**Background**

Water laboratories digest samples in glass tubes at about 150 °C, often for two hours at a time. Liquid baths are slow to clean and dangerous when they spill. These laboratories need a digital dry block heater: a bench instrument that holds the tubes at a set temperature without a bath.

**Goals**

- Take four round-bottomed glass tubes, 42 ±0.5 mm across and 200 mm long, up to 0.25 kg each when filled, with liquid up to 50 mm deep. Tubes go straight in and out.
- Hold any setting from 40 to 150 °C, with every tube within 2 K of it.
- Heat from 20 to 150 °C without tubes in 30 minutes at most.
- Show temperature and remaining time legibly at 2 m, take settings from a gloved finger, and end the run by timer.
- Let the part that holds the tubes lift out for washing without tools. Two heat blocks of 95 x 76 mm, which laboratories already own, must fit side by side in its place.
- Let the control unit move to another heater without tools.

**Constraints**

- 1,500 a year, at a factory cost of at most 280 euros.
- Bench space 260 mm wide and 400 mm deep, without the cord. Mass at most 5 kg.
- Duty: four two-hour runs a day, 250 days a year.
- 230 V through an IEC C14 inlet; IEC 61010-1 and 61010-2-010 apply.
- If the control fails, heating stops without software and stays off until a technician resets it.
- 50 ml spilt round the tubes, or drips from the top, must not reach electrical parts.
- Surfaces that are gripped stay below 60 °C.
- Wiped with water and 70 % ethanol.
- Must accept an M8 stand rod, an M5 lifting handle, a temperature probe up to 5.5 mm thick with a round M8 three-pole plug, and an M8 four-pole link to a second heater.

---

**Getting heat into something that lifts out**

The two existing heat blocks fix the plan of the tube holder: side by side they measure 152 x 95 mm. My own block takes that outline and must hold four wells of 42.8 mm, which clear the largest tube, 42.5 mm, by 0.3 mm. A plain two-by-two grid leaves (95 - 2 x 42.8) / 3 = 3.1 mm for each of three walls across the depth. I stagger the wells instead. That gives 4.8 mm at the edges and 9.8 mm between the closest two.

The wells are 60 mm deep, so 50 mm of liquid lies inside the metal. The body is 50 mm high, and collars carry the wells another 20 mm up. A full 70 mm body would weigh 0.33 kg more. The block has about 581 cm³ of metal. In brass that is 4.9 kg, nearly the whole mass allowance; in 6061 aluminium it is 1.57 kg.

Heaters inside the block would put wires on a part that goes to the sink. Heaters round its sides must cross an air gap, since the block needs room to grow. With 0.5 mm of air over 0.0247 m² of side, 0.035 / 0.0005 x 0.0247 = 1.7 W/K, so 200 W would need about 115 K across the gap. Heating from below wins: the block's weight presses its flat underside onto a flat 8 mm aluminium plate, with a silicone heater mat bonded beneath.

Block and plate together weigh 1.98 kg. From 20 to 150 °C they take 1.98 x 900 x 130 = 232 kJ, or 129 W over 30 minutes. A 150 W mat leaves 21 W for every loss, which is too little with a bare block top. I take 200 W.

I let the setting run to 165 °C, so that 150 °C isn't at the stop, and hold the plate to 175 °C. A bimetal cut-out on the plate opens at 190 ±5 °C, in series with the mat, and stays open until its button is pushed. The button is reached through a hole in the steel box under it, once the base is off.

A relay that pulsed the heater every ten seconds would switch 720,000 times a year at this duty, far beyond usual contact life. On the power board, drawn here without its components, a triac does the pulsing, and a two-pole relay in series only opens at the end of a run or on a fault.

**A bay that holds a spill**

Round the block stands a moulded liner, screwed to the plate by six M3 screws over an O-ring. The 2 mm cord lies in a groove 1.55 mm deep, squeezed 22 %. At the top, the liner presses 4 mm silicone sponge down to 2.8 mm under the housing's rim. With the block in, the bay holds about 90 ml: some 19 cm² of free plan over 48 mm of height.

Twelve sloping ribs in the liner lead the block down and leave 0.5 mm a side at its foot. The block grows 152 x 23.6e-6 x 145 = 0.5 mm in all at 165 °C, so it stays free.

The liner touches the plate, so it is PPS-GF40. Four ears hang it on the flanges of a galvanised steel box. Block, tubes, plate and liner weigh about 32 N, or 8 N an ear. The squeezed sponge pushes down as well: taking 0.05 MPa on 1,600 mm², that is 80 N, or 20 N an ear. At 14.7 mm from the pad on the wall, on a section 12.2 x 3 mm, the two give 28 x 14.7 / 18.3 = 22 MPa, ignoring the gusset.

The box is earthed and also carries the insulation and the power board. The whole hot unit can therefore be tested on the bench before any cover is on. Glass felt lies inside it, 8 mm at the walls and 17 mm under the mat. Taking 0.04 W/mK, 0.04 x (0.030 / 0.008 + 0.0236 / 0.017) = 0.21 W/K, or about 20 W with 100 K across it. Air takes that away: in through slots in the base, all under the closed floor of the box, past the board and out at the back.

**Housing, and where the money goes**

A folded steel housing would need separate brackets, bosses and drip ribs, and would conduct heat from the mouth to the hands. One moulding does all of it. The rim stands 5 mm above the deck, so liquid on the deck stays out of the bay. The rear is recessed under an overhang, and two gabled ribs lead drips past inlet, switch and vents. The recess takes one slide in the mould; the two side sockets' holes, which that slide can't form, are drilled.

The cost aim settles the plastics. Only the liner gets PPS. The housing, about 3.5 mm from the block at its mouth, gets PBT-GF30. Base and console get PC-ABS. The block is milled from flat bar: a casting would need its own tool and still need the wells and underside machined.

**A console that lets go**

A console beside the heater would make 207 + 228 = 435 mm of width, against 260 mm allowed. Built into the heater, it couldn't move to another. So it stands in front as a separate wedge, its screen sloped 21 degrees. A plug-in lead would lie in the wet on the bench. Instead, a tongue on the console enters a flared pocket in the heater's front, which catches it about 3 mm off line, and magnets hold spring pins on flat pads. The pocket is open below, so lifting the heater parts the two without prying.

The 7 inch display is bought complete with its driver, which saves a graphics board. A touch film reads through 2 mm of toughened glass, bonded in the bezel with foam tape. Switch, inlet with two fuses, sockets, sensor, cut-out, mat, O-ring and the block's handle are bought too.

**Putting it together**

Inserts, inlet, switch, sockets and rim gasket go into the housing. Mat, sensor and cut-out go under the plate, the liner goes on over the O-ring, and felt is wrapped round. Floor pads and this bay go into the steel box, and the power board onto its rear wall. With the housing upside down, the hot unit is screwed to four inserts, the leads are connected and the base closes it with six screws. Turned upright, it gets its two labels. The console is built from the glass backwards and closed with four screws. Last come docking, the block with its handle, earth and insulation tests, and calibration.

**Against the brief**

- Tubes: the fit is met. The bore clears the largest by 0.3 mm, and 50 mm of liquid lies within 60 mm of well. The liner's ears, which carry the 10 N of tubes with the block, see about 22 MPa with the sponge's push. Their strength isn't shown yet: that stress must be set against the creep strength of PPS-GF40 at the ears' running temperature, and the 3 mm ears thickened if it's too high.
- 40 to 150 °C: to be tested; the control is set for up to 165 °C.
- Within 2 K: to be tested. The sensor sits on the plate, so the step to the block must be calibrated, or the outside probe used.
- 30 minutes: to be tested. It takes 19 minutes without losses, and the limit leaves 71 W for them.
- Legibility, gloves and timer: to be tested. The screen is 154 x 86 mm.
- Lift-out: met. The lift is 15.5 N with the handle, which screws in by hand. The two heat blocks: met only on nominal sizes, 152 x 95 mm in a bay of 153 x 96 mm between its ribs. Growth can take 0.5 mm of that play, and the rest must cover the tolerances of both blocks and the liner. Blocks in use have to be measured before the ribs are final.
- Moving the console: met. There is no fastener; the magnets are rated at 12 N.
- Bench space: met, at 228 x 350 mm of the 260 x 400 mm allowed. Mass: met, at 4.1 kg of 5 kg; the 0.9 kg left is far more than the boards' undrawn components weigh.
- Cost: not costed. The plastics, the milled block and the complete display serve it, but quotes for 1,500 a year, with tooling and assembly, must be added up against the 280 euros.
- Duty: to be tested; the triac removes the main wearing contact.
- C14 inlet: met. IEC 61010: to be tested; the board's layout must keep 6 mm between mains and low voltage.
- Stop on failure: met in layout, trip to be tested. The price is that a reset means taking off the base.
- Spill: the bay's 90 ml meets 50 ml; both seals, and drips at the rear and over the dock's contacts, are to be tested.
- Below 60 °C: to be tested. The rim's inner edge, next to the block, will be hotter; nobody needs to grip it, but a hand that reaches for a tube can touch it. So a label with the hot-surface symbol lies on the rim in front of the block, as IEC 61010-1 allows for surfaces that have to be hot. Its hold on the warm rim is to be tested too. So is the handle's grip, which may pass 60 °C if it's forgotten in the block during a run.
- Cleaning: to be tested, with PC-ABS under ethanol at its screws the doubtful place.
- Stand rod, handle, probe and link: met, with M8, M5, a 6 mm hole and two M8 sockets.

One more trade-off: the block cools only by losing heat to the room. A fan would shorten the wait, but adds cost and an opening for liquid. Whoever doesn't wait would grip metal at up to 165 °C, so each heater comes with a PPS handle that screws into the block's M5 hole by hand. Its steel stud ends 10 mm up inside it, and the fingers hold it from 25 mm up. Taking 0.18 mm²/s for PPS, heat gets about 2 x sqrt(0.18 x 120) = 9 mm past the stud in two minutes, enough time to screw it in and lift. During a run the air off the block would warm it for longer, so the instructions have it taken out first; if it's forgotten, its 12 mm still clear the nearest wells by 1.1 mm. The console goes on showing the temperature after a run until it is below 60 °C.

design.py (build123d, millimetres) builds the pieces and their assembly, and ends with product, the parts list, where each made piece names the folder of its shop programs. Its other words: bodies: what moves as one, the first standing still; joins: how the copies of a body hold; joints: a tree, each at 0 in the pose drawn; holds_by: the pair that keeps a setting, or hand, or load; loose: taken away before the rest moves; stops: copies that meet at the end of a range; couples: gears, screws, belts and cables; followers: pushed along until they touch; springs: their two ends; cables: drawn only; order: each copy with the way it comes from, and how far; show: about six seconds of the product at work; comes_out: pulls right out; in_place: wound, tied or threaded where it sits; carries: the load of its use; yearly: how many are made in a year; spec: the ratings, loads, sizes and flows of such a product. Part 1 of 2:

FILE: design.py
"""Four-well dry block heater: a heating module, and a touch console that docks in its front."""
from functools import cache
from math import asin, cos, degrees, radians, sin, sqrt, tan

from build123d import *


WALL, DRAFT, FLOOR_Z = 2.5, 0.6, 3
PILOT, CLEAR, BOSS_D = 2.3, 3.4, 6  # for 2.9 thread-forming screws

# Housing: y = 0 is its front
WIDTH, DEPTH, CORNER, EAVE_CORNER, TAPER = 207, 195, 20, 24, 1.3
SKIRT_Z, LEDGE_Z, DECK_Z, RIM_Z = 2, 21, 87.5, 92.5
RIM_W, RIM_D, RIM_Y, RIM_R, RIM_BEVEL = 191, 135, 74.5, 10, 32
RELIEF_W, RELIEF_D = 107, 2  # the rim's front is set back here, for a finger under a lid
BAY_Y, MOUTH_W, MOUTH_D, MOUTH_BEVEL = 81, 161, 104.5, 25
SHOULDER_Y, EAVE_Z = 160.5, 84.3
BACK_W, BACK_Y = 164, 189  # connector box between ledge and overhang
STAND, STAND_H, CAP_D, CAP_H, CAP_L = (-62, 169), 2.7, 16, 4.8, 10
LABEL_W, LABEL_D, LABEL_T, LABEL_Y = 90, 27.5, 0.25, 173
WARNING_W, WARNING_D, WARNING_Y = 14, 12, 21  # on the flat of the rim, in front of the mouth
SOCKET_Y, LINK_Z, PROBE_Z, SOCKET_HOLE = 175, 33, 62, 8.2
INLET, INLET_PITCH, SWITCH = (48, 60), 36, (14, 64)  # x and z
GABLE_X, GABLE_W, GABLE_Z, GABLE_RISE, GABLE_T = 38, 72, 77.5, 3.5, 1.6  # ribs that lead drips past inlet, switch and vents
HANGER_INSERT, STAND_INSERT = (3, 4.6, 5.7), (8, 10.2, 12.7)  # thread, knurl and length of the heat-set inserts
BITE = 0.5  # by which an insert's hole is narrower at its mouth than the knurl
DOCK_Y, DOCK_Z, DOCK_FLARE, DOCK_PLAY, DOCK_HEADROOM = 7, 20, 25, 0.3, 1.2  # the contact faces, and the pocket that leads to them
DOCK_W, DOCK_H, DOCK_SCREWS = 23, 14, [(-16, 12.2), (16, 12.2)]

# Block: the outline of two 95 x 76 heat blocks
BLOCK_W, BLOCK_D, BLOCK_R = 152, 95, 3
BLOCK_H, WELL_DEPTH = 50, 60
WELL_D, COLLAR_D, COLLAR_H, WEB_R, FOOT_R, BREAK = 42.8, 50.5, 20, 5.5, 0.5, 0.5  # for round-bottomed glass tubes of 42 +-0.5
WELLS = [(-49.8, -21.3), (-19, 21.3), (19, -21.3), (49.8, 21.3)]
PROBE_HOLE, PROBE_D = (53, -21.3), 6
PROBE_DEPTH, HANDLE_M, HANDLE_DEPTH = 35, 5, 12
HANDLE_D, HANDLE_H, HANDLE_WAIST, HANDLE_STUD = 12, 60, (25, 52), 8  # slim enough to stand between the tubes

# Bay: a liner screwed down on the flat heating plate over an O-ring
SEAT_Z, PLATE_W, PLATE_D, PLATE_R, PLATE_T, HEATER_T = 39, 167, 110.5, 7.5, 8, 2
BAY_W, BAY_D = BLOCK_W + 1, BLOCK_D + 1  # between the feet of the guide ribs
LINER_FOOT, LUG_W, LUG_T, LUG_OUT, LUG_END = 4, 12, 3.5, 3.25, 3.5
CORD, GROOVE_W, GROOVE_DEPTH = 2, 2.6, 1.55
GASKET_T, GASKET_SET = 4, 2.8  # sponge between liner and rim, squeezed 30 %
SENSOR, CUTOUT, CUTOUT_PITCH, CUTOUT_H, EARTH, TAP_DEPTH = (0, -4), (0, 30), 24, 10.5, (60, 58), 5.3
PLATE_TAPS = [SENSOR, *[(CUTOUT[0], CUTOUT[1] + s * CUTOUT_PITCH / 2) for s in (-1, 1)]]
PLATE_Z = SEAT_Z - PLATE_T
LINER_H = RIM_Z - WALL - GASKET_SET - SEAT_Z

# Heat shield: an earthed steel box that carries bay, insulation and power board as one unit
SHIELD_W, SHIELD_D, SHIELD_T, SHIELD_Z, BOSS_Z, FLANGE_Y, FLANGE_R = 184.5, 128, 1, 11, 76, 75, 4
HANGERS = [(x, y) for x in (-84, 84) for y in (-70, 70)]
EAR_X, EAR_Y, EAR_T = 69, 70.5, 3
FLOOR_SCREWS, EARTH_SCREWS = [(x, y) for x in (-71, 71) for y in (-48, 34)], [(60, 54), (74, 54)]
CLINCH_HOLE, RESET_HOLE = {3: 4.2, 4: 5.4}, 5  # the hole under the cut-out's button also drains the box
GROMMET_X, GROMMET_Z, GROMMET_HOLE = 71, 22, 11
WALL_LAG_T, WALL_LAG_H, FLOOR_LAG_T, LAG_SEAM = 8, 51, 10, 1
WRAP = (SHIELD_W - 2 * WALL_LAG_T - 0.2, SHIELD_D - 2 * WALL_LAG_T - 0.2, WALL_LAG_T)  # inside the wall insulation
LAG_X, LAG_Y, LAG_R, LAG_HOLE = SHIELD_W / 2 - 0.5, SHIELD_D / 2 - 0.5, 1.5, 10
MAINS_CHANNEL = [(80, LAG_Y), (80, 28), (24, 28), (24, 14), (-24, 14), (-24, 46), (54, 46), (54, LAG_Y)]
SENSOR_CHANNEL = [(-63, LAG_Y), (-63, 2), (6, 2), (6, -10), (-79, -10), (-79, LAG_Y)]
FLOOR_LAG = [(-LAG_X, -LAG_Y), (LAG_X, -LAG_Y), (LAG_X, LAG_Y), *MAINS_CHANNEL, *SENSOR_CHANNEL, (-LAG_X, LAG_Y)]
LAG_HOLES = [(x, y) for x, y in FLOOR_SCREWS if y < 0]
SHIELD_H, LAG_Z = BOSS_Z - SHIELD_Z, SHIELD_Z + SHIELD_T

# Base, and the power board, which stands upright behind the shield with its y downward
BASE_SCREWS, BASE_SCREW_Z = [(-88, 178), (88, 178)], 9
BASE_FEET = [(s * x, y) for x, y in ((68, 16), (70, 178)) for s in (-1, 1)]
BOARD_T, BOARD_R, POWER_W, POWER_D, POWER_Z, STANDOFF = 1.6, 3, 128, 60, 43, 8
POWER_HOLES = [(-19.5, 25), *[(x, y) for x in (-59, 59) for y in (-25, 25)]]
POWER_PLUGS = {"mains": (42, 24.25), "heater": (57, -0.5), "sensor": (-58, 15), "probe": (-36, 25), "link": (-44, 16.5), "dock": (-51, 25)}
PLUG_TURNS = {"heater": 90}  # the terminal block's mouths face the board's right edge
VH_PITCH, XH_PITCH, TERMINAL_PITCH = 7.92, 2.5, 7.5

# Mains switch, about its rocker's pivot: in each pole a sprung plunger tips a V-shaped contact blade over centre
THROW, POLES, PIVOT_D, CASE_FLOOR, KNIFE_Z, CONTACT_Y = 16, (-2.7, 2.7), 2, -8.6, -9, 4.5
PLUNGER_D, PLUNGER_L, BLADE_W, BLADE_T, BLADE_FLANK, BLADE_WING = 3, 7, 3, 0.4, 2.8, 2.6
SPRING_WIRE, SPRING_D, SPRING_FREE, SPRING_COILS, SPRING_RATE, SPRING_FITTED, SPRING_SEAT = 0.3, 2.1, 8, 9, 1.57, 6, 1.8
NOSE_H = (PLUNGER_D / 2 + BLADE_T) * sqrt(2)  # from the blade's knife edge to the centre of the plunger's nose
BLADE_TILT = degrees(asin(-KNIFE_Z * sin(radians(THROW / 2)) / NOSE_H)) - THROW / 2
NOSE_REACH = NOSE_H * sin(radians(BLADE_TILT)) / sin(radians(THROW / 2))  # from the pivot to that centre
SPRING_FOOT = NOSE_REACH + SPRING_SEAT - SPRING_FITTED
PLUNGERS = [Pos(x, 0) * Rot(THROW / 2, 0, 0) * Pos(0, 0, -NOSE_REACH) for x in POLES]
BLADES = [Pos(x, 0, KNIFE_Z) * Rot(-BLADE_TILT, 0, 0) for x in POLES]

# Console, drawn about the middle of its seam, with z square to the glass
SLOPE, PAD_Y, PAD_Z = 21, -88.5, 47
PAD_W, PAD_D, PAD_R, BEZEL_H, BEZEL_TAPER, SEAM, LAND = 228, 138, 14, 9.5, 10, 0.4, 1.5
GLASS_W, GLASS_D, GLASS_R, GLASS_T, TAPE_T = 212, 123, 6, 2, 1
WINDOW, SCREEN_Y = (156, 88, 1), 3  # 1 wider all round than the display's active area
TOUCH, TOUCH_T, TAIL_X = (162, 96, 1), 0.3, 60
TRAY_H, TRAY_TAPER, SCOOP_Z, SCOOP_Y = 18, 20, -9, (-42, 44)
WEDGE_Y, WEDGE_W, WEDGE_TAPER = (-55, 39), 199, 11
PANEL_W, PANEL_D, PANEL_T, POST_H = 165, 100, 9.5, 5.5
PANEL, TAPE_WINDOW = (PANEL_W, PANEL_D, 0.5), (PANEL_W + 0.6, PANEL_D + 0.6, 0.8)
PANEL_SCREWS = [(x, SCREEN_Y + y) for x in (-88, 88) for y in (-30, 30)]
CASE_SCREWS, CASE_Z = [(s * x, y) for x, y in ((88, -45), (87, 55)) for s in (-1, 1)], -6
PAD_FEET = [(x, y) for x in (-72, 72) for y in (-120, -48)]
TONGUE_W, TONGUE_H, TONGUE_Y, PLUG_SCREWS = 36, 16, DOCK_Y - 2.5, [(-11, -6), (11, -6)]
LOGIC_W, LOGIC_D, LOGIC_HOLES = 80, 50, [(x, y) for x in (-35, 35) for y in (-20, 20)]
LOGIC_PLUGS = {"dock": (-28, 10), "display": (-28, -10)}
GLASS_Z = BEZEL_H - GLASS_T - 0.2
TAPE_Z = GLASS_Z - TAPE_T
PANEL_Z = TAPE_Z - PANEL_T

BAY = Pos(0, BAY_Y)
CONSOLE = Location((0, PAD_Y, PAD_Z), (SLOPE, 0, 0))
BENCH = CONSOLE.inverse()
BACK = Plane((0, BACK_Y, 0), x_dir=(1, 0, 0), z_dir=(0, 1, 0))
SIDE = Pos(-BACK_W / 2, SHOULDER_Y) * Rot(0, 0, -DRAFT) * Pos(0, SOCKET_Y - SHOULDER_Y)
TONGUE = Plane(BENCH * Location(Plane.XZ.offset(-TONGUE_Y)) * Pos(0, DOCK_Z))
LOW, HIGH = (Align.CENTER, Align.CENTER, Align.MIN), (Align.CENTER, Align.CENTER, Align.MAX)


def lean(length, angle=DRAFT):
    return length * tan(radians(angle))


def slab(w, d, r, start, end, taper=0, at=(0, 0), on=Plane.XY, mode=Mode.ADD):
    """A rounded pad or pocket from z = start to z = end, narrowing on its way."""
    with BuildSketch(on.offset(start)) as outline:
        with Locations(at):
            RectangleRounded(w, d, r)
    face = outline.sketch.face() if end > start else -outline.sketch.face()
    extrude(face, abs(end - start), taper=taper, mode=mode)


def pins(spots, d, root, tip, mode=Mode.ADD, draft=DRAFT):
    """Bosses or cored holes from z = root to z = tip, d across at the tip and drafted toward the root."""
    radii = (d / 2 + lean(abs(tip - root), draft), d / 2)
    with Locations(*[(x, y, min(root, tip)) for x, y in spots]):
        Cone(*(radii if tip > root else radii[::-1]), abs(tip - root), align=LOW, mode=mode)


def rod(d, start, end, spots=((0, 0),), mode=Mode.ADD):
    with Locations(*[(x, y, min(start, end)) for x, y in spots]):
        Cylinder(d / 2, abs(end - start), align=LOW, mode=mode)


def top_edges(part):
    return part.faces().sort_by(Axis.Z)[-1].outer_wire().edges()


def bottom_edges(part):
    return part.faces().sort_by(Axis.Z)[0].outer_wire().edges()


def in_bay(spots):
    return [(x, BAY_Y + y) for x, y in spots]


def round_bay(xs, ys, w, d):
    """Places on the long sides of a rectangle at xs and on its short sides at ys, each with its y outward."""
    return [Rot(0, 0, turn) * Pos(along, across / 2) for turn, across, spots in ((0, d, xs), (90, w, ys), (180, d, xs), (270, w, ys)) for along in spots]


def plan_of(places):
    return [(place.position.X, place.position.Y) for place in places]


def plate_less(inset):
    """Width, depth and corner radius that far inside the plate's edge."""
    return PLATE_W - 2 * inset, PLATE_D - 2 * inset, PLATE_R - inset


LUGS = round_bay([0], [-34, 34], PLATE_W + 2 * LUG_OUT, PLATE_D + 2 * LUG_OUT)
PLATE_LUGS = [*LUGS, Pos(EARTH[0], PLATE_D / 2 + LUG_OUT)]
EARS = round_bay([-EAR_X, EAR_X], [], 0, 2 * EAR_Y)
WRAP_NOTCHES = [(PLATE_LUGS, 24, 0, 14), (EARS, 13, WALL_LAG_H - 8, WALL_LAG_H)]  # places, width, from and to z
RIM_GASKET = plate_less(0), plate_less(GASKET_T)
BASE_BOSSES = [(in_bay(FLOOR_SCREWS), SHIELD_Z), (BASE_SCREWS, BASE_SCREW_Z)]
FLOOR_HOLES = [(CLINCH_HOLE[3], FLOOR_SCREWS), (CLINCH_HOLE[4], EARTH_SCREWS), (RESET_HOLE, [CUTOUT])]
FLANGE_HOLES = [(CLINCH_HOLE[3], plan_of(EARS)), (3.8, HANGERS)]
REAR_HOLES = [(CLINCH_HOLE[3], [(x, POWER_Z - y) for x, y in POWER_HOLES]), (GROMMET_HOLE, [(-GROMMET_X, GROMMET_Z), (GROMMET_X, GROMMET_Z)])]


# Heating module

def recess(inset):
    """What is cut away between ledge and overhang, round the connector box."""
    far, run = DEPTH + 40, DEPTH + 40 - SHOULDER_Y
    with BuildPart() as cut:
        with BuildSketch(Plane.YZ):
            Polygon((SHOULDER_Y - inset, LEDGE_Z - inset), (far, LEDGE_Z - inset - lean(run, 1)),
                    (far, EAVE_Z + inset + lean(run, 1)), (SHOULDER_Y - inset - lean(EAVE_Z - LEDGE_Z, TAPER), EAVE_Z + inset), align=None)
        extrude(amount=WIDTH, both=True)
        with BuildSketch(Plane.XY.offset(LEDGE_Z - 5)) as box:
            half, back = BACK_W / 2 - 0.9 * inset, BACK_Y - 0.9 * inset
            with BuildLine():
                Polyline(*[(s * (half - lean(y - SHOULDER_Y)), y) for s, y in ((-1, BAY_Y), (1, BAY_Y), (1, back), (-1, back))], close=True)
            make_face()
            fillet(box.vertices().group_by(Axis.Y)[-1], 5 - inset)
        extrude(amount=RIM_Z, taper=DRAFT if inset else 0, mode=Mode.SUBTRACT)
    return cut.part


@cache
def housing_form(inset=0):
    """The housing's outside or, with an inset, the room in it."""
    with BuildPart() as form:
        for z, rear_r in ((SKIRT_Z, CORNER), (DECK_Z - inset, EAVE_CORNER)):
            less = inset + lean(z - SKIRT_Z, TAPER)
            with BuildSketch(Plane.XY.offset(z)) as plan:
                with Locations((0, DEPTH / 2)):
                    Rectangle(WIDTH - 2 * less, DEPTH - 2 * less)
                fillet(plan.vertices().group_by(Axis.Y)[0], CORNER - less)
                fillet(plan.vertices().group_by(Axis.Y)[-1], rear_r - inset)
        loft(ruled=True)
        fillet(top_edges(form), 1 if inset else 2.3)
        with BuildSketch(Plane.XY.offset(DECK_Z - inset)), Locations((0, RIM_Y)):
            RectangleRounded(RIM_W - 1.1 * inset, RIM_D - 1.1 * inset, RIM_R - 0.55 * inset)
            with Locations((0, 0.55 * inset - RIM_D / 2)):
                Trapezoid(RELIEF_W + 2 * RELIEF_D, 2 * RELIEF_D, 40, mode=Mode.SUBTRACT)
        extrude(amount=RIM_Z - DECK_Z, taper=RIM_BEVEL)
        fillet(top_edges(form), 1.5)
        add(recess(inset), mode=Mode.SUBTRACT)
    return form.part


@cache
def housing_room():
    """The room in the housing with its bosses and ribs."""
    with BuildPart() as room:
        add(housing_form(WALL))
        pins(in_bay(HANGERS), 10, RIM_Z, BOSS_Z, Mode.SUBTRACT)
        pins([STAND], 18, RIM_Z, BOSS_Z - 1.5, Mode.SUBTRACT)
        pins(BASE_SCREWS, BOSS_D, LEDGE_Z, BASE_SCREW_Z, Mode.SUBTRACT)
        pins(BASE_SCREWS, PILOT, BASE_SCREW_Z, BASE_SCREW_Z + 8.5)
        for place in round_bay([-45, 45], [-31, 31], PLATE_W, PLATE_D):  # these ribs centre the gasket and the liner
            slab(1.7, 24, 0.5, RIM_Z, 83.5, DRAFT, (0, 12), Plane(BAY * place), Mode.SUBTRACT)
        for x, y in in_bay(HANGERS):
            rear = y > BAY_Y
            slab(3, 8, 0.5, RIM_Z, BOSS_Z + 1, DRAFT, (x, y + (7 if rear else -7)), mode=Mode.SUBTRACT)
            end = DECK_Z - 2 * rear
            pins([(x, y)], HANGER_INSERT[1] - BITE - 2 * lean(end - BOSS_Z), BOSS_Z, end)
    return room.part


def dock_pocket(grow=0):
    """Flared, so that it leads the console's tongue in and can't pry it, and open below, so that the module lifts off it."""
    half, back = TONGUE_W / 2 + 0.2 + grow, DOCK_Y + 0.3 + grow
    mouth = half + lean(back + 2, DOCK_FLARE)
    with BuildPart() as pocket:
        with BuildSketch(Plane.XY.offset(SKIRT_Z)):
            Polygon((-mouth, -2), (mouth, -2), (half, back), (-half, back), align=None)
        extrude(amount=DOCK_Z + TONGUE_H / 2 + DOCK_HEADROOM + grow - SKIRT_Z, taper=DRAFT)
    return pocket.part


@cache
def housing_moulding():
    with BuildPart() as housing:
        add(housing_form())
        with Locations((*STAND, DECK_Z)):
            Cone(10, 8, STAND_H, align=LOW)
        add(housing_room(), mode=Mode.SUBTRACT)
        slab(MOUTH_W, MOUTH_D, 3, RIM_Z, RIM_Z - WALL, MOUTH_BEVEL, (0, BAY_Y), mode=Mode.SUBTRACT)
        deep = STAND_INSERT[2] + 1
        pins([STAND], STAND_INSERT[1] - BITE - 2 * lean(deep), DECK_Z + STAND_H, DECK_Z + STAND_H - deep, Mode.SUBTRACT)
        add(dock_pocket(), mode=Mode.SUBTRACT)
        with BuildSketch(BACK):  # inlet, switch and vents
            with Locations((INLET[0], -INLET[1])):
                RectangleRounded(27.5, 31.5, 1)
                with GridLocations(INLET_PITCH, 0, 2, 1):
                    Circle(CLEAR / 2)
            with Locations((SWITCH[0], -SWITCH[1])):
                Rectangle(13, 19.3)
            with Locations((-GABLE_X, -51.5)), GridLocations(6, 26, 10, 2):
                SlotOverall(21, 2.5, rotation=90)
        extrude(amount=-4, mode=Mode.SUBTRACT)
        with BuildSketch(BACK):
            roof = [(-GABLE_W / 2, 0), (0, -GABLE_RISE), (GABLE_W / 2, 0)]
            with Locations((-GABLE_X, -GABLE_Z), (GABLE_X, -GABLE_Z)):
                Polygon(*[(x, y - GABLE_T) for x, y in roof], *roof[::-1], align=None)
        extrude(amount=3.5, taper=2)
    return housing.part


def on_side(z):
    """A place on the connector box's left wall, z outward."""
    return SIDE * Location((0, 0, z), (0, -90, 0))


def on_back(x, z):
    """A place on the connector box's rear wall, z outward and y down."""
    return Location(BACK) * Pos(x, -z)


def box_wall(z):
    """The thickness of the connector box's wall at that height."""
    return 0.9 * WALL + lean(z - LEDGE_Z + 5)


def make_housing():
    with BuildPart() as housing:
        add(housing_moulding())
        with Locations(on_side(LINK_Z), on_side(PROBE_Z)):
            Cylinder(SOCKET_HOLE / 2, 8, mode=Mode.SUBTRACT)
    return housing.part


@cache
def collar_outline():
    with BuildSketch() as outline:
        with Locations(*WELLS):
            Circle(COLLAR_D / 2 + WEB_R)
        offset(amount=-WEB_R)
    return outline.sketch


def make_block():
    top = BLOCK_H + COLLAR_H
    bowl = top - WELL_DEPTH + WELL_D / 2
    with BuildPart() as block:
        slab(BLOCK_W, BLOCK_D, BLOCK_R, 0, BLOCK_H)
        chamfer(bottom_edges(block), BREAK)
        with BuildSketch(Plane.XY.offset(BLOCK_H)):
            add(collar_outline())
        extrude(amount=COLLAR_H)
        chamfer(top_edges(block), BREAK)
        shelf = block.faces().filter_by(Plane.XY).sort_by(Axis.Z)[1]
        fillet(shelf.inner_wires()[0].edges(), FOOT_R)
        rod(WELL_D, bowl, top, WELLS, Mode.SUBTRACT)
        with Locations(*[(x, y, bowl) for x, y in WELLS]):
            Sphere(WELL_D / 2, arc_size2=0, align=HIGH, mode=Mode.SUBTRACT)
        rod(HANDLE_M, top - HANDLE_DEPTH, top, mode=Mode.SUBTRACT)  # M5 for a lifting handle
        rod(HANDLE_M - 0.8, top - HANDLE_DEPTH - 3, top, mode=Mode.SUBTRACT)
        rod(PROBE_D, BLOCK_H - PROBE_DEPTH, BLOCK_H, [PROBE_HOLE], Mode.SUBTRACT)
        mouths = block.faces().sort_by(Axis.Z)[-1].inner_wires().sort_by(SortBy.LENGTH)[1:]
        chamfer([edge for mouth in mouths for edge in mouth.edges()], BREAK)
    return block.part


def lugs(places):
    with BuildSketch() as tabs:
        with Locations(*places), Locations((0, LUG_END - 7)):
            RectangleRounded(LUG_W, 14, 1)
    return tabs.sketch


@cache
def plate_outline():
    with BuildSketch() as outline:
        RectangleRounded(*plate_less(0))
        add(lugs(PLATE_LUGS))
        offset(amount=5.5)
        offset(amount=-5.5)
    return outline.sketch


def make_heating_plate():
    with BuildPart() as plate:
        extrude(plate_outline(), PLATE_T)
        with BuildSketch(Plane.XY.offset(PLATE_T)):
            RectangleRounded(*plate_less((LINER_FOOT - GROOVE_W) / 2))
            RectangleRounded(*plate_less((LINER_FOOT + GROOVE_W) / 2), mode=Mode.SUBTRACT)
        extrude(amount=-GROOVE_DEPTH, mode=Mode.SUBTRACT)
        rod(3, 0, PLATE_T, plan_of(LUGS), Mode.SUBTRACT)
        rod(4, 0, PLATE_T, [EARTH], Mode.SUBTRACT)
        rod(3, 0, TAP_DEPTH, PLATE_TAPS, Mode.SUBTRACT)
        rod(2.5, 0, TAP_DEPTH + 1, PLATE_TAPS, Mode.SUBTRACT)
    return plate.part


def ear_columns():
    with BuildPart() as columns:
        for place in EARS:
            slab(LUG_W + 1, 30, 3, 0, BOSS_Z + EAR_T - SEAT_Z, DRAFT, (0, FLANGE_Y - EAR_Y - 15), Plane(place))
    return columns.part


def under_ears():
    """What is cut from those columns to leave an ear on a drafted pad."""
    pad, high = PLATE_D / 2 + 0.2, BOSS_Z - SEAT_Z
    with BuildPart() as cut:
        with BuildSketch(Plane.YZ):
            Polygon((pad, 0), (FLANGE_Y + 1, 0), (FLANGE_Y + 1, high), (pad + lean(high), high), align=None)
        extrude(amount=PLATE_W, both=True)
        mirror(about=Plane.XZ)
    return cut.part


def guide_rib():
    with BuildPart() as rib:
        for z, wide, back in ((0, 2.4, 0), (LINER_H, 1.4, 3.9)):
            with BuildSketch(Plane.XY.offset(z)):
                with Locations((0, back)):
                    Rectangle(wide, 5 - back, align=(Align.CENTER, Align.MIN))
        loft(ruled=True)
    return rib.part


def gusset():
    with BuildPart() as web:
        with BuildSketch(Plane.XY.offset(BOSS_Z + EAR_T - SEAT_Z)):
            with Locations((0, -11)):
                Rectangle(2.2, 13)
        extrude(amount=4.5, taper=2)
        chamfer(top_edges(web).sort_by(Axis.Y)[-1], 4)
    return web.part


def make_bay_liner():
    """It opens wider than the housing's mouth, and ribs that rise from its wall lead the block to its seat."""
    with BuildPart() as liner:
        slab(*plate_less(0), 0, LINER_H, DRAFT)
        extrude(lugs(LUGS), LUG_T, taper=1)
        add(ear_columns() - under_ears())
        slab(*plate_less(LINER_FOOT - lean(LINER_H)), LINER_H, 0, DRAFT, mode=Mode.SUBTRACT)
        with Locations(*round_bay([-57, -19, 19, 57], [-30, 30], BAY_W, BAY_D)):
            add(guide_rib())
        with Locations(*EARS):
            add(gusset())
        rod(CLEAR, 0, LINER_H, plan_of(LUGS + EARS), Mode.SUBTRACT)
    return liner.part


def frame(outer, inner, thickness):
    with BuildPart() as flat:
        slab(*outer, 0, thickness)
        slab(*inner, 0, thickness, mode=Mode.SUBTRACT)
    return flat.part


def make_rim_gasket():
    return frame(*RIM_GASKET, GASKET_T)


def make_wall_insulation():
    """One strip, wrapped round plate and liner."""
    with BuildPart() as wrap:
        w, d, r = WRAP
        add(frame((w + 2 * WALL_LAG_T, d + 2 * WALL_LAG_T, r + WALL_LAG_T), WRAP, WALL_LAG_H))
        for places, wide, start, end in WRAP_NOTCHES:
            with Locations(*places), Locations((0, 0, start)):
                Box(wide, 4 * WALL_LAG_T, end - start, align=LOW, mode=Mode.SUBTRACT)
        with Locations((-w / 2, 0)):
            Box(4 * WALL_LAG_T, LAG_SEAM, WALL_LAG_H, align=LOW, mode=Mode.SUBTRACT)
    return wrap.part


def make_floor_insulation():
    """The heater's leads and the sensor's each have a channel of their own."""
    with BuildPart() as pad:
        with BuildSketch() as outline:
            Polygon(*FLOOR_LAG, align=None)
            fillet(outline.vertices(), LAG_R)
        extrude(amount=FLOOR_LAG_T)
        rod(LAG_HOLE, 0, FLOOR_LAG_T, LAG_HOLES, Mode.SUBTRACT)
    return pad.part


def make_heat_shield():
    x, y, low, high = (SHIELD_W + SHIELD_T) / 2, (SHIELD_D + SHIELD_T) / 2, SHIELD_T / 2, SHIELD_H - SHIELD_T / 2
    with BuildPart() as shield:
        for plane, half, length in ((Plane.XZ, [(x, low), (x, SHIELD_H)], SHIELD_D), (Plane.YZ, [(y, low), (y, high), (FLANGE_Y, high)], SHIELD_W)):
            with BuildSketch(plane):
                with BuildLine():
                    FilletPolyline(*[(-u, v) for u, v in half[::-1]], *half, radius=1.5 * SHIELD_T)
                trace(line_width=SHIELD_T)
            extrude(amount=length / 2 - SHIELD_T, both=True)
        tips = shield.edges().filter_by(Axis.Z).group_by(Axis.Y)
        fillet(tips[0] + tips[-1], FLANGE_R)
        for d, spots in FLOOR_HOLES + FLANGE_HOLES:
            rod(d, 0, SHIELD_H, spots, Mode.SUBTRACT)
        for d, spots in REAR_HOLES:
            with Locations(*[(u, y, z - SHIELD_Z) for u, z in spots]):
                Cylinder(d / 2, 2 * SHIELD_T, rotation=(90, 0, 0), mode=Mode.SUBTRACT)
    return shield.part


def ring(outside, bore, height):
    with BuildPart() as part:
        rod(outside, 0, height)
        rod(bore, 0, height, mode=Mode.SUBTRACT)
    return part.part


def base_hollows():
    """The wells in which the base's screws sit, and the dock's pocket."""
    with BuildPart() as hollows:
        for spots, z in BASE_BOSSES:
            pins(spots, 8.4, FLOOR_Z, z - WALL, draft=1)
        add(dock_pocket(DOCK_PLAY))
    return hollows.part


def make_base():
    top, w, d, r = FLOOR_Z + WALL, WIDTH - 2 * WALL - 0.7, DEPTH - 2 * WALL - 0.7, CORNER - WALL - 0.3
    seat = DOCK_Z - DOCK_H / 2
    with BuildPart() as base:
        add(dock_pocket(DOCK_PLAY + 1.8))  # hood round the pocket
        slab(w, d, r, FLOOR_Z, 2 * DOCK_Z, TAPER, (0, DEPTH / 2), mode=Mode.INTERSECT)
        with BuildPart():
            slab(w, d, r, FLOOR_Z, top + 4, TAPER, (0, DEPTH / 2))
            slab(w - 3.6, d - 3.6, r - 1.8, top + 4, top, 1, (0, DEPTH / 2), mode=Mode.SUBTRACT)
        for x in (-50, -20, 20, 50):
            slab(1.5, d - 14, 0.5, top, top + 3, DRAFT, (x, DEPTH / 2 + 6))
        for spots, z in BASE_BOSSES:
            pins(spots, 12.2, top, z, draft=1)
            rod(CLEAR, z - WALL, z, spots, Mode.SUBTRACT)
        pins(DOCK_SCREWS, BOSS_D + 0.6, top, seat)
        pins(DOCK_SCREWS, PILOT, seat, seat - 8.3, Mode.SUBTRACT)
        add(base_hollows(), mode=Mode.SUBTRACT)
        slab(DOCK_W + 0.9, 6, 0.5, 2 * DOCK_Z, seat, DRAFT, (0, DOCK_Y + 2.2), mode=Mode.SUBTRACT)
        with BuildSketch(Plane.XY.offset(FLOOR_Z)):  # air inlets, all under the shield's closed floor
            with Locations((0, 64)), GridLocations(10, 36, 12, 2):
                SlotOverall(30, 3, rotation=90)
        extrude(amount=WALL, mode=Mode.SUBTRACT)
    return base.part


def make_label():
    with BuildPart() as label:
        slab(LABEL_W, LABEL_D, 1, 0, LABEL_T)
    return label.part


def make_warning_label():
    """Printed with the hot-surface symbol."""
    with BuildPart() as warning:
        slab(WARNING_W, WARNING_D, 1, 0, LABEL_T)
    return warning.part


def board(w, d, holes):
    with BuildPart() as bare:
        slab(w, d, BOARD_R, 0, BOARD_T)
        rod(3.2, 0, BOARD_T, holes, Mode.SUBTRACT)
    return bare.part


def make_power_board():
    return board(POWER_W, POWER_D, POWER_HOLES)


# Console

@cache
def bezel_room():
    """The room under the bezel with its bosses."""
    with BuildPart() as room:
        slab(PAD_W - 2.6, PAD_D - 2.6, PAD_R - 1.3, 0, 2.2, 3)
        slab(PAD_W - 4.2, PAD_D - 4.2, PAD_R - 2.1, 0, BEZEL_H - 2.2, BEZEL_TAPER - 3)
        slab(GLASS_W + 4.4, GLASS_D + 4.4, GLASS_R + 2, BEZEL_H, TAPE_Z - 2.2, 2, mode=Mode.SUBTRACT)
        for spots, z in ((PANEL_SCREWS, PANEL_Z), (CASE_SCREWS, CASE_Z)):
            pins(spots, BOSS_D, TAPE_Z, z, Mode.SUBTRACT)
            pins(spots, PILOT, z, z + 8.5)
    return room.part


def make_bezel():
    with BuildPart() as bezel:
        slab(PAD_W, PAD_D, PAD_R, SEAM, SEAM + LAND, 1)
        extrude(bezel.faces().sort_by(Axis.Z)[-1], BEZEL_H - SEAM - LAND, taper=BEZEL_TAPER)
        fillet(top_edges(bezel), 3)
        for spots, z in ((PANEL_SCREWS, PANEL_Z), (CASE_SCREWS, CASE_Z)):
            pins(spots, BOSS_D, TAPE_Z, z)
        add(bezel_room(), mode=Mode.SUBTRACT)
        for spots, z in ((PANEL_SCREWS, PANEL_Z), (CASE_SCREWS, CASE_Z)):
            pins(spots, PILOT, z, z + 8.5, Mode.SUBTRACT)
        slab(GLASS_W + 1.2, GLASS_D + 1.2, GLASS_R + 0.6, BEZEL_H, TAPE_Z, 2, mode=Mode.SUBTRACT)
        slab(PANEL_W + 1, PANEL_D + 1, 1, TAPE_Z, TAPE_Z - 2.2, 2, (0, SCREEN_Y), mode=Mode.SUBTRACT)
        slab(24, 6, 1, TAPE_Z, TAPE_Z - 2.2, 2, (TAIL_X, SCREEN_Y - PANEL_D / 2), mode=Mode.SUBTRACT)  # for the touch sensor's tail
    return bezel.part


def bench_z(y, height):
    """The console's z at which a level that high over the bench passes its y."""
    return (height - PAD_Z - y * sin(radians(SLOPE))) / cos(radians(SLOPE))


@cache
def wedge_form(inset=0):
    """The wedge base's outside or, with an inset, the room in it."""
    front, rear, sole = WEDGE_Y[0] + inset, WEDGE_Y[1] - inset, FLOOR_Z + inset
    with BuildPart() as stand:
        with BuildSketch(Plane.YZ) as profile:
            Polygon((front - 1, -4), (front, bench_z(front, sole)), (rear, bench_z(rear, sole)), (rear + 1, -4), align=None)
            fillet(profile.vertices().sort_by(Axis.Y)[0], 6 - inset)
        extrude(amount=PAD_W, both=True)
        with BuildSketch(Plane(BENCH * Location(Plane.XZ))):
            with Locations((0, PAD_Z * 2)):
                Trapezoid(WEDGE_W - 2 * inset + 2 * lean(PAD_Z * 2 - FLOOR_Z, WEDGE_TAPER), PAD_Z * 2, 90 - WEDGE_TAPER, rotation=180, align=(Align.CENTER, Align.MIN))
        extrude(amount=DEPTH, mode=Mode.INTERSECT)
        flanks = stand.faces().sort_by(Axis.X)
        fillet([e for f in (flanks[0], flanks[-1]) for e in f.edges() if e.center().Z < -5], 3.5 - inset)
    with BuildPart() as form:
        slab(PAD_W - 2 * inset, PAD_D - 2 * inset, PAD_R - inset, 0, -LAND, 1)
        extrude(form.faces().sort_by(Axis.Z)[0], TRAY_H - inset, taper=TRAY_TAPER)
        split(bisect_by=Plane(Location((0, 0, inset - TRAY_H), (DRAFT, 0, 0))))  # draft for the tongue's slide
        fillet(bottom_edges(form), 7 - inset)
        for side in (-1, 1):  # finger scoops
            slab(50 + 2 * inset, SCOOP_Y[1] - SCOOP_Y[0] + 4 + 2 * inset, 3 + inset, -TRAY_H - 2, SCOOP_Z + inset, 8, (side * 118, sum(SCOOP_Y) / 2), mode=Mode.SUBTRACT)
        add(stand.part)
    return form.part


def screw_wells():
    """The hollows in which the console's screws sit."""
    with BuildPart() as wells:
        pins(CASE_SCREWS, 7, -35, CASE_Z - WALL)
    return wells.part


@cache
def wedge_room():
    with BuildPart() as room:
        add(wedge_form(WALL))
        pins(CASE_SCREWS, 11, -35, CASE_Z, Mode.SUBTRACT)
    return room.part


def tongue_form(inset=0):
    """The tongue that carries the dock plug or, with an inset, the channel under it."""
    with BuildPart() as form:
        with BuildSketch(TONGUE) as section:
            with Locations((0, -inset / 2)):
                Trapezoid(TONGUE_W - 2 * inset, TONGUE_H - inset, 88)
            fillet(section.vertices().group_by(Axis.Y)[-1], 3 - inset)
        extrude(amount=48)
        add(wedge_form(), mode=Mode.SUBTRACT)
    return form.part


def lead_slot():
    """Under the tongue, it passes the dock lead's plug and the beeper's sound."""
    with BuildPart() as slot:
        slab(8, 14, 1, -66, -40, 1, (0, WEDGE_Y[1] - 2))
    return slot.part


@cache
def wedge_moulding():
    with BuildPart() as wedge:
        add([wedge_form(), tongue_form()])
        slab(PAD_W - 2.9, PAD_D - 2.9, PAD_R - 1.45, 0, 2, 3)  # lip inside the bezel
        slab(PAD_W - 2 * WALL + 0.2, PAD_D - 2 * WALL + 0.2, PAD_R - WALL + 0.1, 2, 0, 2, mode=Mode.SUBTRACT)
        add([wedge_room(), screw_wells(), tongue_form(2), lead_slot()], mode=Mode.SUBTRACT)
        rod(CLEAR, CASE_Z - WALL, CASE_Z, CASE_SCREWS, Mode.SUBTRACT)
        for k in range(-5, 6):  # slots in the sole for air and the beeper
            slab(2.8, 30, 1, -52, -28, 1, (7 * k, -10), mode=Mode.SUBTRACT)
    return wedge.part


def make_wedge_base():
    with BuildPart() as wedge:
        add(wedge_moulding())
        with Locations(*[BENCH * Pos(x, y, DOCK_Z + TONGUE_H / 2) for x, y in PLUG_SCREWS]):
            Cylinder(CLEAR / 2, 6, mode=Mode.SUBTRACT)
    return wedge.part


def make_cover_glass():
    with BuildPart() as glass:
        slab(GLASS_W, GLASS_D, GLASS_R, 0, GLASS_T)
    return glass.part


def make_glass_seal():
    """Black adhesive foam that bonds the glass to the bezel."""
    with BuildPart() as seal:
        slab(GLASS_W, GLASS_D, GLASS_R, 0, TAPE_T)
        slab(*TAPE_WINDOW, 0, TAPE_T, at=(0, SCREEN_Y), mode=Mode.SUBTRACT)
    return seal.part


def make_dust_seal():
    """Stuck on the display's frame, and squeezed against the touch sensor."""
    return frame(PANEL, WINDOW, TAPE_T)


def make_console_board():
    return board(LOGIC_W, LOGIC_D, LOGIC_HOLES)


# Bought units

def make_touch_sensor():
    """A film that is rolled onto the back of the loose glass."""
    with BuildPart() as film:
        slab(*TOUCH, -TOUCH_T, 0)
    return film.part


def make_display():
    with BuildPart() as display:
        slab(*PANEL, 0, PANEL_T, at=(0, SCREEN_Y))
        slab(PANEL_W + 20, 70, 3, -1.5, 0, at=(0, SCREEN_Y))
        slab(8, 13, 0.5, -7, -1.5, at=(60, 0))
        rod(5.5, -POST_H, 0, LOGIC_HOLES)
        rod(3, -POST_H, 0, LOGIC_HOLES, Mode.SUBTRACT)
        rod(3.2, -1.5, 0, PANEL_SCREWS, Mode.SUBTRACT)
    return display.part


def make_handle():
    """Its collar and head keep the fingers on the waist, clear of the hot block."""
    low, high = HANDLE_WAIST
    with BuildPart() as handle:
        rod(9, 0, high)
        rod(HANDLE_D, low - 5, low)
        rod(HANDLE_D, high, HANDLE_H)
        fillet(top_edges(handle), 2)
        rod(HANDLE_M, -HANDLE_STUD, 0)
        chamfer(bottom_edges(handle), 0.5)
    return handle.part


def make_cap():
    with BuildPart() as cap:
        rod(CAP_D, 0, CAP_H)
        fillet(top_edges(cap), 2.5)
        rod(8, -CAP_L, 0)  # M8
        chamfer(bottom_edges(cap), 0.7)
        slab(20, 2, 0.2, CAP_H, CAP_H - 1.9, mode=Mode.SUBTRACT)
    return cap.part


def make_plate_gasket():
    """An O-ring as it lies in the plate's groove."""
    w, d, r = plate_less(LINER_FOOT / 2)
    with BuildPart() as gasket:
        with BuildSketch(mode=Mode.PRIVATE) as path:
            RectangleRounded(w, d, r)
        with BuildSketch(Plane.XZ):
            with Locations((w / 2, 0)):
                Circle(CORD / 2)
        sweep(path=path.wire())
    return gasket.part


def make_heater():
    with BuildPart() as heater:
        slab(BLOCK_W, BLOCK_D + 4, 4, -HEATER_T, 0)
        slab(28, 12, 3, -HEATER_T, 0, at=SENSOR, mode=Mode.SUBTRACT)
        slab(24, 46, 3, -HEATER_T, 0, at=(CUTOUT[0], CUTOUT[1] + 6), mode=Mode.SUBTRACT)
    return heater.part


def make_cutout():
    """Half-inch disc type that stays open until its button is pushed, with 4.8 tabs for insulated flag receptacles."""
    with BuildPart() as cutout:
        slab(CUTOUT_PITCH + 7, 7, 3, 0, 0.6)
        rod(16, 0, CUTOUT_H)
        rod(3, CUTOUT_H, CUTOUT_H + 4.5)
        for y in (-10, 10):
            slab(4.8, 10, 0.5, CUTOUT_H, CUTOUT_H + 0.8, at=(0, y))
        rod(3.2, 0, 0.6, [(-CUTOUT_PITCH / 2, 0), (CUTOUT_PITCH / 2, 0)], Mode.SUBTRACT)
    return cutout.part


def lug(bore, thickness):
    with BuildPart() as part:
        rod(bore + 4, 0, thickness)
        slab(3.5, 8, 0.5, 0, 3, at=(0, -bore - 5))
        slab(3.5, 8, 0.5, 0, thickness, at=(0, -bore - 2))
        rod(bore, 0, thickness, mode=Mode.SUBTRACT)
    return part.part


def make_inlet():
    """IEC 60320 C14 with a drawer for two 5 x 20 fuses, one in each pole."""
    with BuildPart() as inlet:
        slab(44, 34, 4, 0, 2.5)
        slab(27, 31, 1, -18, 0)
        slab(24, 16.5, 2, -14.5, 2.5, at=(0, -5.5), mode=Mode.SUBTRACT)
        slab(23, 8, 1, 2.5, 3.5, at=(0, 10))
        for x, y, tip in ((-7, -3.5, -2.5), (7, -3.5, -2.5), (0, -7.5, 0.5)):
            slab(2, 4, 0.3, -24, tip, at=(x, y))
        rod(3.2, 0, 2.5, [(-INLET_PITCH / 2, 0), (INLET_PITCH / 2, 0)], Mode.SUBTRACT)
    return inlet.part


def make_switch():
    with BuildPart() as switch:
        slab(15, 21, 1, 0, 2)
        slab(12.7, 19, 0.5, -11, 0)
        slab(6, 20.3, 0.3, -box_wall(SWITCH[1]) - 0.15, -8, 6)  # snap barbs
        slab(10.4, 16.6, 0.5, CASE_FLOOR, 2, mode=Mode.SUBTRACT)
        with BuildSketch(Plane.YZ):  # the notch of the common terminals, in which the blades rock
            Polygon((0, KNIFE_Z), (1.1, CASE_FLOOR), (-1.1, CASE_FLOOR), align=None)
        extrude(amount=POLES[1] + BLADE_W / 2 + 0.1, both=True, mode=Mode.SUBTRACT)
        slab(2 * POLES[1] - BLADE_W - 0.2, 17.6, 0.3, CASE_FLOOR, -5.5)  # wall between the poles
        rod(2, CASE_FLOOR, KNIFE_Z + BLADE_FLANK * sin(radians(45 - BLADE_TILT)),
            [(x, y) for x in POLES for y in (-CONTACT_Y, CONTACT_Y)])  # each blade's fixed contact and its rest
        Cylinder(PIVOT_D / 2, 12.2, rotation=(0, 90, 0), mode=Mode.SUBTRACT)  # the rocker's bearings
        with Locations((0, 0, -11)), GridLocations(9, 9, 2, 2):
            Box(0.8, 4.8, 6, align=HIGH)
    return switch.part


def make_rocker():
    with BuildPart() as rocker:
        with BuildSketch(Plane.YZ):
            Polygon((-7.3, -3), (7.3, -3), (7, 5), (0, 2.8), (-7.7, 2.3), align=None)
        extrude(amount=5.15, both=True)
        Cylinder(PIVOT_D / 2 - 0.03, 12, rotation=(0, 90, 0))  # pivot pins
        with Locations(*PLUNGERS):  # the plungers' guides
            Cylinder(PLUNGER_D / 2 + 0.05, NOSE_REACH + SPRING_SEAT, align=LOW, mode=Mode.SUBTRACT)
    return rocker.part


def make_plunger():
    """Hollow for its spring, about the centre of its round nose."""
    with BuildPart() as plunger:
        rod(PLUNGER_D, 0, PLUNGER_L)
        Sphere(PLUNGER_D / 2, arc_size2=0, align=HIGH)
        rod(SPRING_D + 0.1, SPRING_FOOT, PLUNGER_L, mode=Mode.SUBTRACT)
    return plunger.part


def make_contact_blade():
    """A square V that seats the plunger and rocks on its edge; one wing lands on the contact, the other on the rest."""
    with BuildPart() as blade:
        with BuildSketch(Plane.YZ):
            flank = Rot(0, 0, 45)
            wing = flank * Pos(BLADE_FLANK, 0) * Rot(0, 0, BLADE_TILT - 45)
            for place, length in ((flank, BLADE_FLANK), (wing, BLADE_WING)):
                with Locations(place):
                    Rectangle(length, BLADE_T, align=Align.MIN)
            with BuildLine():
                knee = CenterArc(wing.position, BLADE_T, 90 + BLADE_TILT, 45 - BLADE_TILT)
                Polyline(knee @ 1, wing.position, knee @ 0)
            make_face()
            mirror(about=Plane.YZ)
        extrude(amount=BLADE_W / 2, both=True)
    return blade.part


def round_socket(steps, ribs=()):
    """An M8 x 0.5 panel socket; steps: the diameters outside the panel, each with where it ends; ribs: where rings stand on its nose."""
    with BuildPart() as socket:
        rod(8, -10, 0)
        rod(4, -14, -10)
        for d, end in steps:
            rod(d, 0, end)
        for z in ribs:
            rod(steps[-1][0] + 1, z, z + 0.6)
        rod(5.5, -2, steps[-1][1], mode=Mode.SUBTRACT)
    return socket.part


def make_dock_socket():  # its face holds two magnets and four flat pads of 3 x 6
    with BuildPart() as socket:
        slab(DOCK_W, 8, 0.5, -DOCK_H / 2, DOCK_H / 2, at=(0, DOCK_Y + 4))
        slab(38, 5.4, 2, -DOCK_H / 2, 2 - DOCK_H / 2, at=(0, DOCK_SCREWS[0][1]))
        rod(3.2, -DOCK_H / 2, 0, DOCK_SCREWS, Mode.SUBTRACT)
    return socket.part


def make_dock_plug():  # its face holds two magnets and four spring pins, which only butt on the pads
    with BuildPart() as plug:
        slab(TONGUE_W, TONGUE_H, 3, -DOCK_Y, -TONGUE_Y, on=Plane.XZ)
        chamfer(plug.faces().sort_by(Axis.Y)[-1].edges(), 1)
        slab(TONGUE_W - 5.5, TONGUE_H - 4, 2, -TONGUE_Y, 11, on=Plane.XZ)
        rod(3, -1, 6, PLUG_SCREWS, Mode.SUBTRACT)
    return plug.part


def pan_screw(d, length, head=5.6, high=2.4, point=0.3):
    with BuildPart() as screw:
        rod(head, 0, high)
        fillet(top_edges(screw), high / 2)
        rod(d, -length, 0)
        chamfer(bottom_edges(screw), point)
        for turn in (0, 90):
            with Locations(Location((0, 0, high), (0, 0, turn))):
                Box(d, d / 4, high / 2, align=HIGH, mode=Mode.SUBTRACT)
    return screw.part


def nut(d, flats, high):
    with BuildPart() as part:
        with BuildSketch():
            RegularPolygon(flats / 2, 6, major_radius=False)
            Circle(d / 2, mode=Mode.SUBTRACT)
        extrude(amount=high)
    return part.part


def stepped(bore, *steps):
    """A bush of those steps, each a diameter with where it starts and ends."""
    with BuildPart() as part:
        for step in steps:
            rod(*step)
        Hole(bore / 2)
    return part.part


def insert(d, knurl, length):
    """Heat-set, with a plain pilot."""
    band = knurl - BITE
    return stepped(d, (band - 0.3, -length, 0), (band, -0.3 * length, 0), (band, -0.75 * length, -0.45 * length))


def make_foot():
    with BuildPart() as foot:
        Cone(5, 6, FLOOR_Z, align=HIGH)
    return foot.part


def under(x, y, z):
    """A place whose z points down."""
    return Location((x, y, z), (180, 0, 0))


def on_shield(x, z):
    """A place on the inside of the shield's rear wall, z rearward and y down."""
    return Pos(0, BAY_Y + SHIELD_D / 2 - BACK_Y) * on_back(x, z)

STAND_Z, TOP_Z = DECK_Z + STAND_H, SEAT_Z + BLOCK_H + COLLAR_H
LOGIC = CONSOLE * under(0, 0, PANEL_Z - POST_H)
POWER = on_shield(0, POWER_Z) * Pos(0, 0, STANDOFF)
EARTHS = [BAY * under(*EARTH, PLATE_Z) * Rot(0, 0, 90), *[BAY * under(x, y, SHIELD_Z) for x, y in EARTH_SCREWS]]

if __name__ == "__main__":
    tapping, m3x5, m3x8, foot = pan_screw(2.9, 9.5, 5.5, point=1.1), pan_screw(3, 5), pan_screw(3, 8), make_foot()
    clinch_m3, clinch_m4 = stepped(3, (CLINCH_HOLE[3], -0.9, 0), (6.3, 0, 1.5)), stepped(4, (CLINCH_HOLE[4], -0.9, 0), (7.9, 0, 2))
    grommet = stepped(8, (14, -1.5, 0), (GROMMET_HOLE, 0, SHIELD_T), (14, SHIELD_T, SHIELD_T + 1.5))
    floor_insulation = make_floor_insulation()
    inlet_holes = [on_back(INLET[0] + s * INLET_PITCH / 2, INLET[1]) for s in (-1, 1)]
    assembly = Compound(children=[
        Location() * make_housing(),  # Housing-1
        BAY * Pos(0, 0, SEAT_Z) * make_block(),  # Block-1
        BAY * Pos(0, 0, TOP_Z) * make_handle(),  # Handle-1
        Pos(*STAND, STAND_Z + 1) * make_cap(),  # Cap-1
        Pos(*STAND, STAND_Z) * ring(15, 8.2, 1.2),  # Cap washer-1
        Pos(*STAND, STAND_Z) * insert(*STAND_INSERT),  # Stand insert-1
        Pos(0, LABEL_Y, DECK_Z) * make_label(),  # Label-1
        Pos(0, WARNING_Y, RIM_Z) * make_warning_label(),  # Warning label-1
        BAY * Pos(0, 0, RIM_Z - WALL - GASKET_T) * make_rim_gasket(),  # Rim gasket-1
        BAY * Pos(0, 0, SEAT_Z) * make_bay_liner(),  # Bay liner-1
        BAY * Pos(0, 0, SEAT_Z - GROOVE_DEPTH + CORD / 2) * make_plate_gasket(),  # Plate gasket-1
        *[BAY * place * Pos(0, 0, SEAT_Z + LUG_T) * m3x8 for place in LUGS],  # Liner screw
        BAY * Pos(0, 0, PLATE_Z) * make_heating_plate(),  # Heating plate-1
        BAY * Pos(0, 0, PLATE_Z) * make_heater(),  # Heater-1
        BAY * under(*SENSOR, PLATE_Z) * Rot(0, 0, -90) * lug(3.2, 0.6),  # Plate sensor-1
        BAY * under(*CUTOUT, PLATE_Z) * Rot(0, 0, 90) * make_cutout(),  # Thermal cut-out-1
        *[BAY * under(x, y, PLATE_Z - 0.6) * m3x5 for x, y in PLATE_TAPS],  # Plate screw
        *[place * lug(4.3, 0.8) for place in EARTHS],  # Earth lug
        *[place * Pos(0, 0, 0.8) * ring(8, 4.3, 0.5) for place in EARTHS],  # Toothed washer
        *[place * Pos(0, 0, 1.3) * pan_screw(4, 8, 8, 3.1) for place in EARTHS],  # Earth screw
        BAY * Pos(0, 0, LAG_Z + 2 * FLOOR_LAG_T) * make_wall_insulation(),  # Wall insulation-1
        *[BAY * Pos(0, 0, LAG_Z + k * FLOOR_LAG_T) * floor_insulation for k in range(2)],  # Floor insulation
        BAY * Pos(0, 0, SHIELD_Z) * make_heat_shield(),  # Heat shield-1
        *[BAY * Pos(x, y, LAG_Z) * clinch_m3 for x, y in FLOOR_SCREWS],  # Clinch nut
        *[BAY * place * under(0, 0, BOSS_Z - SHIELD_T) * clinch_m3 for place in EARS],  # Clinch nut
        *[BAY * Pos(x, y, LAG_Z) * clinch_m4 for x, y in EARTH_SCREWS],  # Earth nut
        *[on_shield(x, GROMMET_Z) * grommet for x in (-GROMMET_X, GROMMET_X)],  # Grommet
        *[BAY * place * Pos(0, 0, BOSS_Z + EAR_T) * m3x8 for place in EARS],  # Ear screw
        *[BAY * under(x, y, BOSS_Z) * insert(*HANGER_INSERT) for x, y in HANGERS],  # Hanger insert
        *[BAY * under(x, y, BOSS_Z - SHIELD_T) * m3x8 for x, y in HANGERS],  # Hanger screw
        on_back(*INLET) * make_inlet(),  # Mains inlet-1
        *[hole * Pos(0, 0, 2.5) * pan_screw(3, 10) for hole in inlet_holes],  # Inlet screw
        *[hole * under(0, 0, -box_wall(INLET[1])) * nut(3, 5.5, 4) for hole in inlet_holes],  # Inlet nut
        on_back(*SWITCH) * make_switch(),  # Mains switch-1
        on_back(*SWITCH) * make_rocker(),  # Rocker-1
        *[on_back(*SWITCH) * place * make_plunger() for place in PLUNGERS],  # Plunger
        *[on_back(*SWITCH) * place * Pos(0, 0, SPRING_FOOT) * ring(SPRING_D, SPRING_D - 2 * SPRING_WIRE, SPRING_FITTED) for place in PLUNGERS],  # Plunger spring
        *[on_back(*SWITCH) * place * make_contact_blade() for place in BLADES],  # Contact blade
        on_side(LINK_Z) * round_socket([(12, 4), (9.5, 13), (7.5, 17)], (13.6, 14.8, 16)),  # Link socket-1
        on_side(PROBE_Z) * round_socket([(12, 2), (10, 6)]),  # Probe socket-1
        *[on_side(z) * under(0, 0, -box_wall(z) - 0.03) * ring(15, 8.4, 0.8) for z in (LINK_Z, PROBE_Z)],  # Socket washer
        *[on_side(z) * under(0, 0, -box_wall(z) - 0.83) * nut(8, 13, 2.5) for z in (LINK_Z, PROBE_Z)],  # Socket nut
        Location() * make_base(),  # Base-1
        POWER * make_power_board(),  # Power board-1
        *[POWER * Pos(x, y, -STANDOFF) * ring(CLINCH_HOLE[3], 3, STANDOFF) for x, y in POWER_HOLES],  # Stand-off
        *[POWER * Pos(x, y, BOARD_T) * m3x8 for x, y in POWER_HOLES],  # Board screw
        Pos(0, 0, DOCK_Z) * make_dock_socket(),  # Dock socket-1
        *[Pos(x, y, DOCK_Z - DOCK_H / 2 + 2) * tapping for x, y in DOCK_SCREWS],  # Dock screw
        *[under(x, y, BASE_SCREW_Z - WALL) * tapping for x, y in BASE_SCREWS],  # Base screw
        *[BAY * under(x, y, SHIELD_Z - WALL) * m3x8 for x, y in FLOOR_SCREWS],  # Floor screw
        *[Pos(x, y, FLOOR_Z) * foot for x, y in BASE_FEET + PAD_FEET],  # Foot
        CONSOLE * make_wedge_base(),  # Wedge base-1
        CONSOLE * make_bezel(),  # Bezel-1
        CONSOLE * Pos(0, 0, GLASS_Z) * make_cover_glass(),  # Cover glass-1
        CONSOLE * Pos(0, 0, TAPE_Z) * make_glass_seal(),  # Glass seal-1
        CONSOLE * Pos(0, SCREEN_Y, GLASS_Z) * make_touch_sensor(),  # Touch sensor-1
        CONSOLE * Pos(0, SCREEN_Y, TAPE_Z) * make_dust_seal(),  # Dust seal-1
        CONSOLE * Pos(0, 0, PANEL_Z) * make_display(),  # Display-1
        *[CONSOLE * under(x, y, PANEL_Z - 1.5) * tapping for x, y in PANEL_SCREWS],  # Display screw
        LOGIC * make_console_board(),  # Console board-1
        *[LOGIC * Pos(x, y, BOARD_T) * m3x5 for x, y in LOGIC_HOLES],  # Post screw
        *[CONSOLE * under(x, y, CASE_Z - WALL) * tapping for x, y in CASE_SCREWS],  # Case screw
        Pos(0, 0, DOCK_Z) * make_dock_plug(),  # Dock plug-1
        *[Pos(x, y, DOCK_Z + TONGUE_H / 2) * m3x8 for x, y in PLUG_SCREWS],  # Plug screw
    ])


def copies(name, last, first=1):
    return [f"{name}-{k}" for k in range(first, last + 1)]


def made(name, material, finish):
    return {name: {"folder": name.lower().replace(" ", "_"), "material": material, "finish": finish}}


def bought(name, finish, material, grams, **more):
    return {"bought": name, "finish": finish, "material": material, "grams": grams, **more}


def thread(male, d, pitch, start, end):
    return {"male": male, "d": d, "pitch": pitch, "from": start, "to": end}


def put(names, way, travel):
    return {"put": [names] if isinstance(names, str) else names, "from": way, "travel": travel}


def lead(d, colour, body, *points):
    """A silicone-insulated wire through those points; it passes each in the direction from the one before to the one after."""
    spots = [Vector(p) for p in points]
    ways = [(b - a).normalized() for a, b in zip(spots[:1] + spots[:-1], spots[1:] + spots[-1:])]
    return {"d": d, "finish": f"{colour} silicone rubber", "through": [[body, list(p), list(w)] for p, w in zip(spots, ways)]}


def at(place, *point):
    return tuple((place * Pos(*point)).position)


def into(plug, along, high):
    """A lead's last points: from that height straight into a plug of the power board."""
    row = POWER * Pos(POWER_PLUGS[plug]) * Rot(0, 0, PLUG_TURNS.get(plug, 0))
    return at(row, along, 0, high), at(row, along, 0, BOARD_T)


def through_wall(x, up=0):
    """A lead's points on either side of a grommet, from the inside out."""
    return [at(on_shield(x, GROMMET_Z + up), 0, 0, z) for z in (-4, 5)]


def logic_pin(plug, high=BOARD_T):
    x, y = LOGIC_PLUGS[plug]
    return at(LOGIC, x + 1.5 * XH_PITCH, y, high)
